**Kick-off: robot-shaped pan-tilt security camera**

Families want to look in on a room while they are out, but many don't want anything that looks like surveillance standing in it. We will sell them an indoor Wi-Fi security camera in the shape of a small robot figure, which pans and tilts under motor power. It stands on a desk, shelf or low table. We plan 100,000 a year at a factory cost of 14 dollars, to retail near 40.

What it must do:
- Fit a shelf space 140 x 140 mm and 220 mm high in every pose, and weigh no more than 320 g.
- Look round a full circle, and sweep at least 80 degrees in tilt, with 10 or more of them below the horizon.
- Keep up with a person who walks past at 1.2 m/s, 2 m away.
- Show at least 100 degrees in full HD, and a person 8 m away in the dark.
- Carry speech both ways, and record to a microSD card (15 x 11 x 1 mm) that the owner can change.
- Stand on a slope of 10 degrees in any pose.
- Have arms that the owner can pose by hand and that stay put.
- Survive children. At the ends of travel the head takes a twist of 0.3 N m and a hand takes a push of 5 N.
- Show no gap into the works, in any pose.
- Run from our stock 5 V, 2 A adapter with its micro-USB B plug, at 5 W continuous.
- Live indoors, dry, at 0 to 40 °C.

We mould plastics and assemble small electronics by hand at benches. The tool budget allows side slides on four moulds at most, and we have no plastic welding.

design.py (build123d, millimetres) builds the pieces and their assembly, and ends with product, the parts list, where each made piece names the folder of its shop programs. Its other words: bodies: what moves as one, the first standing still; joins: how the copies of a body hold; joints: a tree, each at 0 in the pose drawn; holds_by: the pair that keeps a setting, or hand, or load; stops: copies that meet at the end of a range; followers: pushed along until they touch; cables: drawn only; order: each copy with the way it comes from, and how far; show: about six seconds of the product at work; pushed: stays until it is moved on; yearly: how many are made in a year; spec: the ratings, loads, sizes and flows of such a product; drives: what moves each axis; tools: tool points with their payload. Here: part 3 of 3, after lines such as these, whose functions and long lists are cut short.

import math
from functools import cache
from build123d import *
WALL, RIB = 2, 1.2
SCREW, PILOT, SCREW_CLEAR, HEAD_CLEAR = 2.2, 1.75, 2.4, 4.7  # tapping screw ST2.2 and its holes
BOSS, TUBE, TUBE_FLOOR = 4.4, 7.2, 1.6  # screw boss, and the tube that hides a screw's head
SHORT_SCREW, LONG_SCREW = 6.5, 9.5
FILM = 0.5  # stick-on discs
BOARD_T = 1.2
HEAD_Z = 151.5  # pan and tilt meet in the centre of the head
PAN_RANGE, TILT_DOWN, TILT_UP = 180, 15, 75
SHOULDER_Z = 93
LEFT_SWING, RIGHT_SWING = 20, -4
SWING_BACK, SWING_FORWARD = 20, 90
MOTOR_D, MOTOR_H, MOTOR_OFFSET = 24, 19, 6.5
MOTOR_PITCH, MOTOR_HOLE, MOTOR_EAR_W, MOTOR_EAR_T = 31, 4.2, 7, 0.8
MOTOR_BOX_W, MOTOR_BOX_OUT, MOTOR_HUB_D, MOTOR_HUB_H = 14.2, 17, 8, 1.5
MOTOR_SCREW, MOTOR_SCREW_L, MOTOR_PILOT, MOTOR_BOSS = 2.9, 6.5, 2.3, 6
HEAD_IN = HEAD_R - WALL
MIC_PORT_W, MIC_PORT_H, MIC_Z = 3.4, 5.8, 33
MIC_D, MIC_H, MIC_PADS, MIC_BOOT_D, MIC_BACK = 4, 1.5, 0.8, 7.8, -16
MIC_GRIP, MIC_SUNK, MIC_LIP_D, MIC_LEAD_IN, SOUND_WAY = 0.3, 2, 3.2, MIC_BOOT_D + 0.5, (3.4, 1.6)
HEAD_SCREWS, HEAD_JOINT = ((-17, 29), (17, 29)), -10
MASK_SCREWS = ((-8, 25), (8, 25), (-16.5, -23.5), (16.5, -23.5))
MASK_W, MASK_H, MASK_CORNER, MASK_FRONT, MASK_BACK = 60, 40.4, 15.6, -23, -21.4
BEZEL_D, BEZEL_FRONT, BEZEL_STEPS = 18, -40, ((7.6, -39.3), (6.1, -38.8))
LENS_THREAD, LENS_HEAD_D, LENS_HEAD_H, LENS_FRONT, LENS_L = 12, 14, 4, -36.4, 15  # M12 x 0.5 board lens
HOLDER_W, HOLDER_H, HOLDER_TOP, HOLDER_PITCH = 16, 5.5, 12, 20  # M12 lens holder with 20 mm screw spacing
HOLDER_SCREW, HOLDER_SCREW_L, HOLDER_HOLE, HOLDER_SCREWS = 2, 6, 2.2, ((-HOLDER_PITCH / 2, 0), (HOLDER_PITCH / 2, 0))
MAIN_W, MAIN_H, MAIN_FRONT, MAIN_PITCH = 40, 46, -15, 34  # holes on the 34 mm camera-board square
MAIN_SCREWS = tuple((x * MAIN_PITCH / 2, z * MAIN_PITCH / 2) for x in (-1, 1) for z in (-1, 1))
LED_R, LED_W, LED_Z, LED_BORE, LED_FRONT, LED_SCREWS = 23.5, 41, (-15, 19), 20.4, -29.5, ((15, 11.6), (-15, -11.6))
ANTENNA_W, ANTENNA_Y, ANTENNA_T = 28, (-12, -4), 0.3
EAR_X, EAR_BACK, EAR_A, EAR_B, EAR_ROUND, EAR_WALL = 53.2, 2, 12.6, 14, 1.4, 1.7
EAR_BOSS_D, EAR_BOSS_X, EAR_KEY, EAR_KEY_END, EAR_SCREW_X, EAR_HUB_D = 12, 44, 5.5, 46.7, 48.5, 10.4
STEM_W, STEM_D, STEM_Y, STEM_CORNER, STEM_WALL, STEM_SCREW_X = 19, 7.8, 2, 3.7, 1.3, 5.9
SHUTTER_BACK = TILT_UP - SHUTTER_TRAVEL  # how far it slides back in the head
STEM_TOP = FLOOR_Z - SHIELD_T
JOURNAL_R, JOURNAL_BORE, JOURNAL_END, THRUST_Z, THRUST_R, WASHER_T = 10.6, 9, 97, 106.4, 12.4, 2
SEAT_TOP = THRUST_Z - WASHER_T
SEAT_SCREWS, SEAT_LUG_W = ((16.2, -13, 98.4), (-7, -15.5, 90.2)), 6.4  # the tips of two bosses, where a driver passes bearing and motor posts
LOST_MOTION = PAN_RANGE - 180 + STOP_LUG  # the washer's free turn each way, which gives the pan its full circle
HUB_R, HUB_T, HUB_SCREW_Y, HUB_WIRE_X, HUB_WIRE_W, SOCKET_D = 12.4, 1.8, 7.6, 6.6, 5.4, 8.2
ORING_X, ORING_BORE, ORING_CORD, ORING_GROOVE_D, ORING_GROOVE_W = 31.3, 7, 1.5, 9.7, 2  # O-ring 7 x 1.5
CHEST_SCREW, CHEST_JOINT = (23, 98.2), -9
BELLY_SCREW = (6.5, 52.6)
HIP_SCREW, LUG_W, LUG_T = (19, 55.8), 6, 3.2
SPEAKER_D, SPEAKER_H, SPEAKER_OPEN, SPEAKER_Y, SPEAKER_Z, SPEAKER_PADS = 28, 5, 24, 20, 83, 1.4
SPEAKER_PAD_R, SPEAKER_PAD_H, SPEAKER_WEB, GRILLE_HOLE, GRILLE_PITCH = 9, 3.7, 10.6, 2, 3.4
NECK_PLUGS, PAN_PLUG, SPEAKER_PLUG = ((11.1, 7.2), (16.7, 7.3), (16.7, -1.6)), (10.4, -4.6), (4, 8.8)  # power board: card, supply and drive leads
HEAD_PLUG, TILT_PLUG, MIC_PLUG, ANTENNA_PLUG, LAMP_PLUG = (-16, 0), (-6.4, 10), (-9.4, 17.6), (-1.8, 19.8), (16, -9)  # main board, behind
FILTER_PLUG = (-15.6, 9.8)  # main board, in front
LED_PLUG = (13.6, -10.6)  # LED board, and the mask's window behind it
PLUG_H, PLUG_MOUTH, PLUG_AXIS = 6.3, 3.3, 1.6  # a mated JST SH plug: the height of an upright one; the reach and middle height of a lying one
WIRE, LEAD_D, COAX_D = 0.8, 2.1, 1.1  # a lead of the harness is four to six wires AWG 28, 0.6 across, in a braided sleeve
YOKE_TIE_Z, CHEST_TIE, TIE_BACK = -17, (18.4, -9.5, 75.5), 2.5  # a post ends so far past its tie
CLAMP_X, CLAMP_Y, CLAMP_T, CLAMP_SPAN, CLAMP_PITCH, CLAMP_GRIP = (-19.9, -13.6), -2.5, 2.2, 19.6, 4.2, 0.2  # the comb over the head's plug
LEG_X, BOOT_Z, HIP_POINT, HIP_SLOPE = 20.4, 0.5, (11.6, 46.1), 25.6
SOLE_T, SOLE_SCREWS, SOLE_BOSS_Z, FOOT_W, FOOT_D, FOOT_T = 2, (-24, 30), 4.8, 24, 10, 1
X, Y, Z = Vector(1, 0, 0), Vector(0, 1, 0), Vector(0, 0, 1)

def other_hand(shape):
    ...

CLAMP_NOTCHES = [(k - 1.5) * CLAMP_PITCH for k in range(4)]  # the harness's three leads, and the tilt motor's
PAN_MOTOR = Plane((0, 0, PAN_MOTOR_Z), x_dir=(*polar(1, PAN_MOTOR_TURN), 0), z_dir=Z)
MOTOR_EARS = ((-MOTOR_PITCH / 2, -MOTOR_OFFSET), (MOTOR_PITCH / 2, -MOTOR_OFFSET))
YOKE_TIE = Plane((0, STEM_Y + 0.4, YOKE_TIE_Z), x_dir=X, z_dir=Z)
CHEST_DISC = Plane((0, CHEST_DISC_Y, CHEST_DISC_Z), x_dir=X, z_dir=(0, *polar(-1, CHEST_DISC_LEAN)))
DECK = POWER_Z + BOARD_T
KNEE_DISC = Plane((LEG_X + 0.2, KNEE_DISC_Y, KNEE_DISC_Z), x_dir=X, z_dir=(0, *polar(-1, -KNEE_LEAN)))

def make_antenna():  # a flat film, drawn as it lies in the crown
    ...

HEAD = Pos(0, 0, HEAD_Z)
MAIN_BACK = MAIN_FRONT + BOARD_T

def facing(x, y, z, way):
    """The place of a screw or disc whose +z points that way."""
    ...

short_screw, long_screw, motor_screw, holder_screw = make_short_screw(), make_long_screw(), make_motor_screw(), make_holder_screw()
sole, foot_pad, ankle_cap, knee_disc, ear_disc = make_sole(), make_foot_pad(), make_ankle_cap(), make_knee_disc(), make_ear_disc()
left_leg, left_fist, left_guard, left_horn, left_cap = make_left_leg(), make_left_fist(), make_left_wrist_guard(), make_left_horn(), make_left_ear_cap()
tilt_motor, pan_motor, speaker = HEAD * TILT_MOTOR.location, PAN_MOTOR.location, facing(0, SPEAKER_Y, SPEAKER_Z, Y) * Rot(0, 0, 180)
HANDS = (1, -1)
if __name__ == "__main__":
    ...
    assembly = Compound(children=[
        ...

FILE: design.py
        HEAD * make_antenna(),  # Antenna-1
        HEAD * left_horn,  # Left horn-1
        HEAD * other_hand(left_horn),  # Right horn-1
        HEAD * left_cap,  # Left ear cap-1
        HEAD * other_hand(left_cap),  # Right ear cap-1
        *[HEAD * facing(hand * (EAR_X - FILM), EAR_BACK, 0, hand * X) * ear_disc for hand in HANDS],  # Ear disc
        *[facing(hand * LEG_X, y, SOLE_BOSS_Z - TUBE_FLOOR, -Z) * short_screw for hand in HANDS for y in SOLE_SCREWS],  # Sole screw
        *[facing(hand * x, CHEST_JOINT + TUBE_FLOOR, z, Y) * long_screw for x, z in (CHEST_SCREW, BELLY_SCREW) for hand in HANDS],  # Torso screw
        *[facing(hand * HIP_SCREW[0], LUG_T / 2, HIP_SCREW[1], Y) * long_screw for hand in HANDS],  # Hip screw
        *[facing(x, y + WALL, z, Y) * long_screw for x, y, z in SEAT_SCREWS],  # Seat screw
        *[pan_motor * facing(*ear, -MOTOR_EAR_T, -Z) * motor_screw for ear in MOTOR_EARS],  # Motor screw
        *[tilt_motor * Pos(*ear, 0) * motor_screw for ear in MOTOR_EARS],  # Motor screw
        *[facing(0, hand * HUB_SCREW_Y, JOURNAL_END - HUB_T, -Z) * short_screw for hand in HANDS],  # Hub screw
        *[HEAD * facing(hand * STEM_SCREW_X, STEM_Y, STEM_TOP - TUBE_FLOOR, -Z) * long_screw for hand in HANDS],  # Stem screw
        *[HEAD * facing(x, HEAD_JOINT + TUBE_FLOOR, z, Y) * short_screw for x, z in HEAD_SCREWS],  # Head screw
        *[HEAD * facing(hand * EAR_SCREW_X, 0, 0, hand * X) * short_screw for hand in HANDS],  # Ear screw
        *[HEAD * facing(x, MASK_BACK, z, Y) * short_screw for x, z in MASK_SCREWS],  # Mask screw
        *[HEAD * facing(x, MAIN_BACK + (RIB if x < 0 else 0), z, Y) * short_screw for x, z in MAIN_SCREWS],  # Board screw
        *[HEAD * facing(x, LED_FRONT, z, -Y) * short_screw for x, z in LED_SCREWS],  # Board screw
        *[HEAD * facing(x, MAIN_BACK, z, Y) * holder_screw for x, z in HOLDER_SCREWS],  # Holder screw
    ])


# ---------------------------------------------------------------- product
WHITE, BLACK, CHARCOAL = "#e2e2e0 plastic", "#141414 plastic", "#2e2e30 plastic"
STEPPER = "geared stepper motor 24BYJ48, 5 V, 21 ohm, 1:64, 24 mm can"
LENS, SPEAKER = "board lens 2.8 mm, M12 x 0.5, 110 degrees", "small loudspeaker 28 x 5, 8 ohm, 1.5 W"
MADE = (
    ("ABS", WHITE, "Front torso", "Rear torso", "Left leg", "Right leg", "Sole", "Left arm front", "Left arm back", "Right arm front", "Right arm back",
     "Front head shell", "Rear head shell"),
    ("ABS", BLACK, "Neck", "Yoke", "Slot shield", "Face mask", "Harness clamp", "Left horn", "Right horn", "Left ear cap", "Right ear cap"),
    ("ABS", CHARCOAL, "Left fist", "Right fist", "Left wrist guard", "Right wrist guard", "Ankle cap"),
    ("acetal (POM)", "#f0ead8 plastic", "Thrust washer", "Pan hub", "Tilt socket", "Idle bush"),
    ("PA6", BLACK, "Neck seat"), ("acetal (POM)", BLACK, "Slot shutter"), ("PC", BLACK, "Motor film"),
    ("PC", "#26211d plastic", "Visor"), ("PC", "#bfeef0 plastic", "Left eye", "Right eye"),  # an infrared-clear and a diffusing grade
    ("PC", "#a6e0ec plastic", "Chest disc"), ("PC", "#62ccd8 plastic", "Knee disc"), ("PC", "#3a4044 plastic", "Ear disc"),
    ("silicone", "black rubber", "Microphone boot"), ("rubber", "black rubber", "Foot pad"), ("foam", "black foam", "Lens foam"),
    ("FR4", "green", "Main board", "LED board", "Power board"),
)
PIECES = {name: {"folder": name.lower().replace(" ", "_"), "material": material, "finish": finish} for material, finish, *names in MADE for name in names}
PIECES |= {name: {"bought": f"TAPPING {SCREW}x{SHORT_SCREW}"} for name in ("Sole screw", "Hub screw", "Head screw", "Mask screw", "Board screw", "Ear screw")}
PIECES |= {name: {"bought": f"TAPPING {SCREW}x{LONG_SCREW}"} for name in ("Torso screw", "Hip screw", "Seat screw", "Stem screw")}
PIECES |= {
    "Motor screw": {"bought": f"TAPPING {MOTOR_SCREW}x{MOTOR_SCREW_L}"},
    "Holder screw": {"bought": f"ISO7045 M{HOLDER_SCREW}x{HOLDER_SCREW_L}"},
    "Shoulder O-ring": {"bought": "ORING 7x1.5", "material": "rubber NBR"},
    "Cable tie": {"bought": "nylon cable tie 2.5 x 100", "material": "PA6", "finish": "white plastic", "grams": 0.1, "flexible": True},
    "Stepper case": {"bought": STEPPER, "material": "zinc steel", "finish": "zinc steel", "grams": 27},
    "Stepper wire cover": {"bought": STEPPER, "material": "ABS", "finish": "blue plastic", "grams": 1},
    "Stepper shaft": {"bought": STEPPER, "material": "brass", "finish": "brass", "grams": 2},
    "Lens holder": {"bought": "M12 lens holder with IR-cut filter switch, 3.3 V", "material": "PC", "finish": "black plastic", "grams": 3,
                    "threads": [{"male": False, "d": LENS_THREAD, "pitch": 0.5, "from": [0, 0, HOLDER_TOP], "to": [0, 0, 3]},
                                *({"male": False, "d": HOLDER_SCREW, "pitch": 0.4, "from": [x, y, 0], "to": [x, y, HOLDER_H]} for x, y in HOLDER_SCREWS)]},
    "Lens barrel": {"bought": LENS, "material": "PC", "finish": "black plastic", "grams": 3.5,
                    "threads": [{"male": True, "d": LENS_THREAD, "pitch": 0.5, "from": [0, 0, -LENS_HEAD_H], "to": [0, 0, -LENS_L]}]},
    "Lens glass": {"bought": LENS, "material": "glass", "finish": "#a9a6bc glass", "grams": 0.5},
    "Microphone": {"bought": "microphone 4015, electret, 2 V, with solder pads", "material": "aluminium", "finish": "aluminium", "grams": 0.1},
    "Antenna": {"bought": "self-adhesive film antenna, 2.4 and 5 GHz, with U.FL lead", "material": "polyimide film", "finish": "black plastic", "grams": 0.4, "flexible": True},
    "Speaker basket": {"bought": SPEAKER, "material": "zinc steel", "finish": "zinc steel", "grams": 5.3},
    "Speaker cone": {"bought": SPEAKER, "material": "polyester film", "finish": "black", "grams": 0.2, "flexible": True},
}


def copies(name, *numbers):
    return [f"{name}-{k}" for k in numbers]


def ones(*names):
    return [f"{name}-1" for name in names]


def put(names, way=None, travel=20, **more):
    step = {"put": [names] if isinstance(names, str) else names, **more}
    return step | {"from": list(way), "travel": travel} if way else step


def arm_copies(hand):
    return ones(f"{hand} arm back", f"{hand} arm front", f"{hand} fist", f"{hand} wrist guard")


def arm_steps(hand, k, out, swing):
    back, front, fist, guard = arm_copies(hand)
    ahead, down = (-Y).rotate(Axis.X, -swing), (-Z).rotate(Axis.X, -swing)
    return {"group": f"{hand} arm", "steps": [put(back), put(front, ahead), put(guard, out), put(fist, down), put(f"Shoulder O-ring-{k}", in_place="opened")]}


def leg_steps(hand, k, out):
    pair = (2 * k - 1, 2 * k)
    return {"group": f"{hand} leg", "steps": [put(f"{hand} leg-1"), put(f"Sole-{k}", -Z), put(copies("Sole screw", *pair), -Z), put(copies("Foot pad", *pair), -Z),
                                              put(f"Ankle cap-{k}", out), put(f"Knee disc-{k}", KNEE_DISC.z_dir)]}


def in_head(x, y, z):
    return [x, y, HEAD_Z + z]


def stepper(k):
    return [f"Stepper {part}-{k}" for part in ("case", "wire cover", "shaft")]


def swept(corners):
    """The points and directions of a line that sweeps round these corners."""
    corners = [Vector(c) for c in corners]
    points = [corners[0], *((a + b) / 2 for a, b in zip(corners[1:-2], corners[2:-1])), corners[-1]]
    return list(zip(points, (b - a for a, b in zip(corners, corners[1:]))))


def cable(d, colour, bodies, line):
    """line: points and directions; bodies: the one that carries the cable, or one for each point."""
    bodies = [bodies] * len(line) if isinstance(bodies, str) else bodies
    through = [[on, [round(v, 2) for v in at], [round(v, 2) for v in Vector(way).normalized()]] for on, (at, way) in zip(bodies, line, strict=True)]
    return {"d": d, "finish": f"{colour} plastic", "through": through}


def wires(colours, bodies, corners, z=0):
    """Wires side by side. Each corner comes with the step from one wire to the next."""
    places = [k - (len(colours) - 1) / 2 for k in range(len(colours))]
    return [cable(WIRE, colour, bodies, swept([Vector(at) + Z * z + Vector(step) * k for at, step in corners])) for k, colour in zip(places, colours)]


def bundle(d, colours, bodies, starts, line, ends, clock):
    """Leads that lie round one line without twist, the first on the side of clock; each has a start and an end of its own."""
    line, side, count = [(Vector(at), Vector(way).normalized()) for at, way in line], Vector(clock).normalized(), len(colours)
    radius, leads = d / 2 / math.sin(math.pi / count) + 0.02, [[] for _ in colours]
    for (_, before), (at, way) in zip([line[0], *line], line):
        side -= (before + way) * (side.dot(way) / (1 + before.dot(way)))
        for k, lead in enumerate(leads):
            lead.append((at + side.rotate(Axis((0, 0, 0), way), -360 * k / count) * radius, way))
    return [cable(d, colour, bodies, [*start, *lead, *end]) for colour, start, lead, end in zip(colours, starts, leads, ends, strict=True)]


def on_power(plug, rise, along=0):
    return plug[0], plug[1] + along, DECK + rise


def on_main(plug, rise, along=0):
    return plug[0] + along, MAIN_BACK + rise, plug[1]


MOTOR_WIRES, PAIR, MOTOR_PLUG_PITCH = ("red", "blue", "pink", "yellow", "orange"), ("red", "black"), 1.25
OUTLET = MOTOR_OFFSET + MOTOR_BOX_OUT
PAN_OUTLET = [(PAN_MOTOR.from_local_coords((0, -OUTLET - out, z)), PAN_MOTOR.x_dir * 0.9) for out, z in ((0, -5.8), (3, -5.8), (2, -18.6))]
# From the chest's tie to the hub the harness lies in a free loop of 78. Either end of the pan winds it only half a turn round the hub, which takes 65.
PAN_LOOP = [(CHEST_TIE, -Y), ((19, -18, 84), Z), ((21.5, -8.5, 92), Y), ((23, 6.5, 89), Y), ((15, 14.8, 88), -X)]
THROUGH_NECK = [((HUB_WIRE_X, 7.4, 88.2), (-0.1, -1, 0.1)), ((HUB_WIRE_X, 0, JOURNAL_END - 1), Z), ((4, STEM_Y, THRUST_Z), (-0.4, 0, 1)),
                ((0, STEM_Y, HEAD_Z + STEM_TOP - 2), Z), (in_head(*YOKE_TIE.origin), Z)]
# In the head it makes three quarters of a turn, R9, which the tilt winds up by 75 degrees and opens by 15, inside the shield's flanges.
TILT_LOOP = [(in_head(-1, 3, 7), (-0.2, 0, 1)), (in_head(-6, 12, 17), (-0.4, 1, 0)), (in_head(-12, 20, 9), (-0.3, 0, -1))]
# The tilt motor's lead, 50 long to the clamp, runs through that turn near the tilt axis.
MOTOR_LOOP = [(in_head(7, 28, 0), -X), (in_head(-9, 9, 9), (-1, -0.5, 0)), (in_head(HEAD_PLUG[0], CLAMP_Y + 1, CLAMP_NOTCHES[3]), -Y)]
ROW = [k - 2 for k in range(len(MOTOR_WIRES))]
CABLES = [
    *bundle(LEAD_D, ("grey", "red", "black"), ["body"] * 6 + ["yoke"] * 5 + ["head"] * 5, [[(on_power(plug, PLUG_H), Z)] for plug in NECK_PLUGS],
            [*PAN_LOOP, *THROUGH_NECK, *TILT_LOOP], [[(in_head(HEAD_PLUG[0], y, z), -Y) for y in (6, MAIN_BACK + PLUG_H)] for z in CLAMP_NOTCHES[:3]], (-1, 0, 0.5)),
    *bundle(WIRE, MOTOR_WIRES, ["yoke"] * 2 + ["head"] * 4, [[(in_head(12.4, OUTLET, 0.9 * k), Y)] for k in ROW], MOTOR_LOOP,
            [[(in_head(-11.5, CLAMP_Y - 2, 8 + 0.9 * k), (1, -0.3, 0.4)), (in_head(*on_main(TILT_PLUG, PLUG_H, MOTOR_PLUG_PITCH * k)), -Y)] for k in ROW], -Z),
    *wires(MOTOR_WIRES, "body", [*PAN_OUTLET, ((-10, -18.4, 65.8), (0.2, -0.5, 0.7)), ((7, -19, 69), Z * 0.9), (on_power(PAN_PLUG, 13, -7), (0, 0.5, 0.8)),
                                 (on_power(PAN_PLUG, 12), (0, MOTOR_PLUG_PITCH, 0.6)), (on_power(PAN_PLUG, PLUG_H), Y * MOTOR_PLUG_PITCH)]),
    # the speaker's lead has a service loop, which lets the back stand 40 off while it is plugged in
    *wires(PAIR, "body", [((0, SPEAKER_Y - SPEAKER_PAD_H, SPEAKER_Z - SPEAKER_PAD_R), X * 2 * SPEAKER_PADS), ((0, 11.5, SPEAKER_Z - SPEAKER_PAD_R), (1, -1, 0)),
                          ((-10, 12.5, 79), -Y), ((-21, 12.5, 79), -Y), ((-20, 12, 66), -Y), ((-6, 11, 66), -Y), ((-2, 8.8, 72), -Y),
                          (on_power(SPEAKER_PLUG, 11), (0.7, -0.7, 0)), (on_power(SPEAKER_PLUG, PLUG_H), X)]),
    *wires(PAIR, "head", [((0, MIC_BACK - MIC_SUNK + 0.2, MIC_Z), X * 2 * MIC_PADS), ((0, -3, MIC_Z), X), (on_main(MIC_PLUG, 15), X), (on_main(MIC_PLUG, PLUG_H), X)], HEAD_Z),
    *wires(PAIR, "head", [((x, MAIN_FRONT - rise, FILTER_PLUG[1]), Z) for x, rise in ((-5, 3.4), (-8, 3.4), (-10, PLUG_AXIS), (FILTER_PLUG[0] + PLUG_MOUTH, PLUG_AXIS))], HEAD_Z),
    # the lamp's lead hangs out beside the main board while that goes in, and is plugged in behind it; half a twist takes pin 1 to pin 1
    *wires(PAIR, "head", [*(((LED_PLUG[0], y, LED_PLUG[1]), Z * 2) for y in (LED_FRONT + BOARD_T + PLUG_H, MASK_BACK + 3)),
                          ((30, MASK_BACK + 3, LAMP_PLUG[1] - 2), X - Y), ((30, MAIN_BACK + PLUG_AXIS, LAMP_PLUG[1] - 2), X + Y),
                          *((on_main(LAMP_PLUG, PLUG_AXIS, along), -Z * 2) for along in (8, PLUG_MOUTH))], HEAD_Z),
    cable(COAX_D, "black", "head", swept([in_head(10, -8, math.sqrt((HEAD_IN - ANTENNA_T) ** 2 - 10**2 - 8**2)), in_head(10, -8, 29),
                                          in_head(*on_main((8, ANTENNA_PLUG[1]), 2.6)), in_head(*on_main(ANTENNA_PLUG, 2.6))])),
]
MOTOR_RATING = {"rated": 0.025, "peak": 0.049, "speed": 44, "brake": False}  # pull-in and pull-out torque at the gearbox's shaft

product = {
    "name": "Robot-shaped pan-tilt Wi-Fi security camera",
    "yearly": 100000,
    "pieces": PIECES,
    "bodies": {
        "body": ones("Front torso", "Rear torso"),
        "yoke": [*ones("Neck", "Pan hub", "Yoke", "Slot shield", "Stepper shaft"), "Stepper case-2", "Stepper wire cover-2", "Cable tie-2",
                 *copies("Motor screw", 3, 4), *copies("Hub screw", 1, 2), *copies("Stem screw", 1, 2)],
        "head": [*ones("Front head shell", "Rear head shell", "Visor", "Left eye", "Right eye", "Face mask", "LED board", "Main board", "Lens holder", "Lens barrel",
                       "Lens glass", "Lens foam", "Microphone boot", "Microphone", "Antenna", "Left horn", "Right horn", "Left ear cap", "Right ear cap",
                       "Tilt socket", "Idle bush", "Harness clamp"), "Stepper shaft-2", *copies("Ear disc", 1, 2), *copies("Head screw", 1, 2), *copies("Ear screw", 1, 2),
                 *copies("Mask screw", 1, 2, 3, 4), *copies("Board screw", 1, 2, 3, 4, 5, 6), *copies("Holder screw", 1, 2)],
        "washer": ones("Thrust washer"),
        "shutter": ones("Slot shutter"),
        "left arm": arm_copies("Left"),
        "right arm": arm_copies("Right"),
    },
    "joins": [  # glue is solvent cement between ABS pieces, and an adhesive backing on discs, pads and antenna
        ["Chest disc-1", "Front torso-1", "glue"], ["Speaker basket-1", "Rear torso-1", "glue"], ["Antenna-1", "Front head shell-1", "glue"],
        ["Lens glass-1", "Lens barrel-1", "glue"], ["Lens barrel-1", "Lens holder-1", "glue"],  # a drop on the thread locks the focus
        ["Microphone boot-1", "Front head shell-1", "press"], ["Microphone-1", "Microphone boot-1", "press"],
        ["Stepper shaft-1", "Pan hub-1", "press"], ["Stepper shaft-2", "Tilt socket-1", "press"], ["Slot shield-1", "Yoke-1", "glue"],
        ["Cable tie-1", "Front torso-1", "tie"], ["Cable tie-2", "Yoke-1", "tie"],
        *(join for k, hand in enumerate(("Left", "Right"), 1) for join in (
            [f"Ear disc-{k}", f"{hand} ear cap-1", "glue"], [f"Knee disc-{k}", f"{hand} leg-1", "glue"], [f"Ankle cap-{k}", f"{hand} leg-1", "glue"],
            [f"Foot pad-{2 * k - 1}", f"Sole-{k}", "glue"], [f"Foot pad-{2 * k}", f"Sole-{k}", "glue"],
            *([f"{hand} {piece}-1", f"{hand} arm front-1", "glue"] for piece in ("arm back", "fist", "wrist guard")))),
    ],
    "joints": [
        {"name": "pan", "type": "hinge", "on": "body", "moves": "yoke", "at": [0, 0, THRUST_Z], "axis": [0, 0, 1], "range": [-PAN_RANGE, PAN_RANGE]},
        {"name": "lost motion", "type": "hinge", "on": "body", "moves": "washer", "at": [0, 0, SEAT_TOP], "axis": [0, 0, 1], "range": [-LOST_MOTION, LOST_MOTION]},
        {"name": "tilt", "type": "hinge", "on": "yoke", "moves": "head", "at": [0, 0, HEAD_Z], "axis": [-1, 0, 0], "range": [-TILT_DOWN, TILT_UP]},
        {"name": "shutter", "type": "hinge", "on": "head", "moves": "shutter", "at": [0, 0, HEAD_Z], "axis": [-1, 0, 0], "range": [-SHUTTER_BACK, TILT_DOWN]},
        *({"name": f"{hand.lower()} shoulder", "type": "hinge", "on": "body", "moves": f"{hand.lower()} arm", "at": [x, 0, SHOULDER_Z], "axis": [-1, 0, 0],
           "range": [-SWING_BACK - swing, SWING_FORWARD - swing], "holds_by": [f"Shoulder O-ring-{k}", f"{hand} arm front-1"]}
          for k, hand, x, swing in ((1, "Left", ORING_X, LEFT_SWING), (2, "Right", -ORING_X, RIGHT_SWING))),
    ],
    "stops": [
        *({"joint": "lost motion", "at": end, "between": ["Thrust washer-1", "Neck seat-1"]} for end in (-LOST_MOTION, LOST_MOTION)),  # and so the pan's ends
        {"joint": "tilt", "at": -TILT_DOWN, "between": ["Front head shell-1", "Neck-1"]},
        {"joint": "tilt", "at": TILT_UP, "between": ["Rear head shell-1", "Neck-1"]},
        {"joint": "shutter", "at": -SHUTTER_BACK, "between": ["Slot shutter-1", "Rear head shell-1"]},
        {"joint": "shutter", "at": TILT_DOWN, "between": ["Slot shutter-1", "Visor-1"]},
        *({"joint": f"{hand.lower()} shoulder", "at": end - swing, "between": [f"{hand} arm {half}-1", f"{shell} torso-1"]}
          for hand, swing in (("Left", LEFT_SWING), ("Right", RIGHT_SWING)) for end, half, shell in ((SWING_FORWARD, "front", "Front"), (-SWING_BACK, "back", "Rear"))),
    ],
    "followers": [{"joint": "lost motion", "between": ["Thrust washer-1", "Neck-1"], "pushed": True},
                  {"joint": "shutter", "between": ["Slot shutter-1", "Neck-1"], "pushed": True}],
    "drives": [
        {"joint": "pan", "by": ["Stepper case-1", "Stepper shaft-1"], **MOTOR_RATING},
        {"joint": "tilt", "by": ["Stepper case-2", "Stepper shaft-2"], **MOTOR_RATING},
    ],
    "tools": [{"on": "Lens glass-1", "at": in_head(0, BEZEL_FRONT, 0), "payload_kg": 0}],

    # Rails: 5 V, 2 A from the adapter through the micro-USB socket and its 2 A fuse (0.3 A by day, 0.5 A at night, 1.3 A at most with both motors);
    #   on the main board 1.1 V 0.5 A, 1.8 V 0.15 A and 3.3 V 0.5 A from step-down converters, which start in that order, and 2.8 V 50 mA from a linear regulator.
    # Neck harness, bought finished and tested: one 15-way JST SH plug on the main board, and three sleeved leads to the power board, whose plugs pass the neck
    #   one after another and can't be swapped: drive (6 ways: four pan phases, speaker pair), card (5: reset, 3.3 V, three lines), supply (4: 5 V and ground twice each).
    # Pan stepper, 0.19 A a phase after the driver's drop: outputs 5 to 8 of the ULN2803, through the harness and its own five wires from the power board.
    # Tilt stepper, the same: outputs 1 to 4 of the ULN2803, five wires. Neither has a brake or an encoder; there is no stop button.
    # Speaker: PAM8302 amplifier, through the harness and two wires. Microphone: the processor's input, two wires.
    # Infrared-cut filter: DRV8837 bridge, two wires. Infrared LEDs: a current limiter of 0.19 A, two wires. Antenna: coaxial lead to the radio module.
    # The image sensor and the eyes' two LEDs are soldered to the main board.
    "cables": CABLES,
    # The harness is dropped through yoke and shield, tied, and plugged to the main board before the head is closed; its lower plugs then go through shutter, neck,
    #   washer and seat as each is put on, and it is laid into the hub from the side. The body is built face down in a nest, which holds the arms until the back is on;
    #   the power board's plugs are made from the open back. The order leaves the leads out
    "order": [
        put("Front torso-1"),
        leg_steps("Left", 1, X), put("@Left leg", Y, 60), leg_steps("Right", 2, -X), put("@Right leg", Y, 60), put(copies("Hip screw", 1, 2), Y, 30),
        {"group": "head", "steps": [
            put("Front head shell-1"), put("Visor-1", Y, 50), put(ones("Left eye", "Right eye"), Y, 50), put("Microphone boot-1", Y, 40), put("Microphone-1", Y, 30),
            {"group": "mask", "steps": [put("Face mask-1"), put("LED board-1", -Y), put(copies("Board screw", 5, 6), -Y), put("Lens foam-1", Y, 30)]},
            put("@mask", Y, 50), put(copies("Mask screw", 1, 2, 3, 4), Y, 40),
            {"group": "camera", "steps": [put("Main board-1"), put("Lens holder-1", -Y), put(copies("Holder screw", 1, 2), Y), put(ones("Lens barrel", "Lens glass"), -Y)]},
            put("@camera", Y, 50), put(copies("Board screw", 3, 4), Y, 30), put("Harness clamp-1", Y, 30), put(copies("Board screw", 1, 2), Y, 30), put("Antenna-1", Y, 30),
            {"group": "yoke", "steps": [put("Yoke-1"), put(stepper(2), X, 40), put(copies("Motor screw", 3, 4), X), put("Tilt socket-1", X), put("Idle bush-1", -X),
                                        put("Slot shield-1", -Z, 50), put("Cable tie-2", in_place="tied")]},
            put("@yoke", path=[[0, 4.4, 0], [0, 9.6, -3.8], [0, 60, 0]]),
            put("Slot shutter-1", (0, 0.85, -0.5), 40, turn={"at": in_head(0, 0.4, 1), "axis": [1, 0, 0], "angle": 50}),
            put("Rear head shell-1", Y, 60), put(copies("Head screw", 1, 2), Y, 60),
            put("Left horn-1", X), put("Left ear cap-1", X), put("Ear screw-1", X), put("Ear disc-1", X),
            put("Right horn-1", -X), put("Right ear cap-1", -X), put("Ear screw-2", -X), put("Ear disc-2", -X),
            put("Neck-1", -Z, 30), put(copies("Stem screw", 1, 2), -Z, 40), put("Thrust washer-1", -Z), put("Neck seat-1", -Z), put("Pan hub-1", -Z, 30),
            put(copies("Hub screw", 1, 2), -Z), put("Motor film-1", -Z), put(stepper(1), -Z), put(copies("Motor screw", 1, 2), -Z, 30)]},
        put("@head", Y, 80), put(copies("Seat screw", 1, 2), Y, 50), put("Power board-1", Y, 40), put("Cable tie-1", in_place="tied"),
        arm_steps("Left", 1, X, LEFT_SWING), put("@Left arm", Y, 50), arm_steps("Right", 2, -X, RIGHT_SWING), put("@Right arm", Y, 50),
        {"group": "back", "steps": [put("Rear torso-1"), put(ones("Speaker basket", "Speaker cone"), -Y, 40)]},
        put("@back", Y, 60), put(copies("Torso screw", 1, 2, 3, 4), Y, 50), put("Chest disc-1", CHEST_DISC.z_dir),
    ],
    "show": [
        {"move": {"pan": -80, "tilt": -TILT_DOWN}, "seconds": 1.8}, {"move": {"pan": 0, "tilt": TILT_UP}, "seconds": 2.1},
        {"move": {"pan": 105, "tilt": 20}, "seconds": 2.4}, {"move": {"pan": 0, "tilt": 0}, "seconds": 2.4}, {"light": True, "seconds": 0.5},
    ],
    "spec": {"size": [None, None, 200], "grams": 280, "volts": 5, "watts": 5},
}
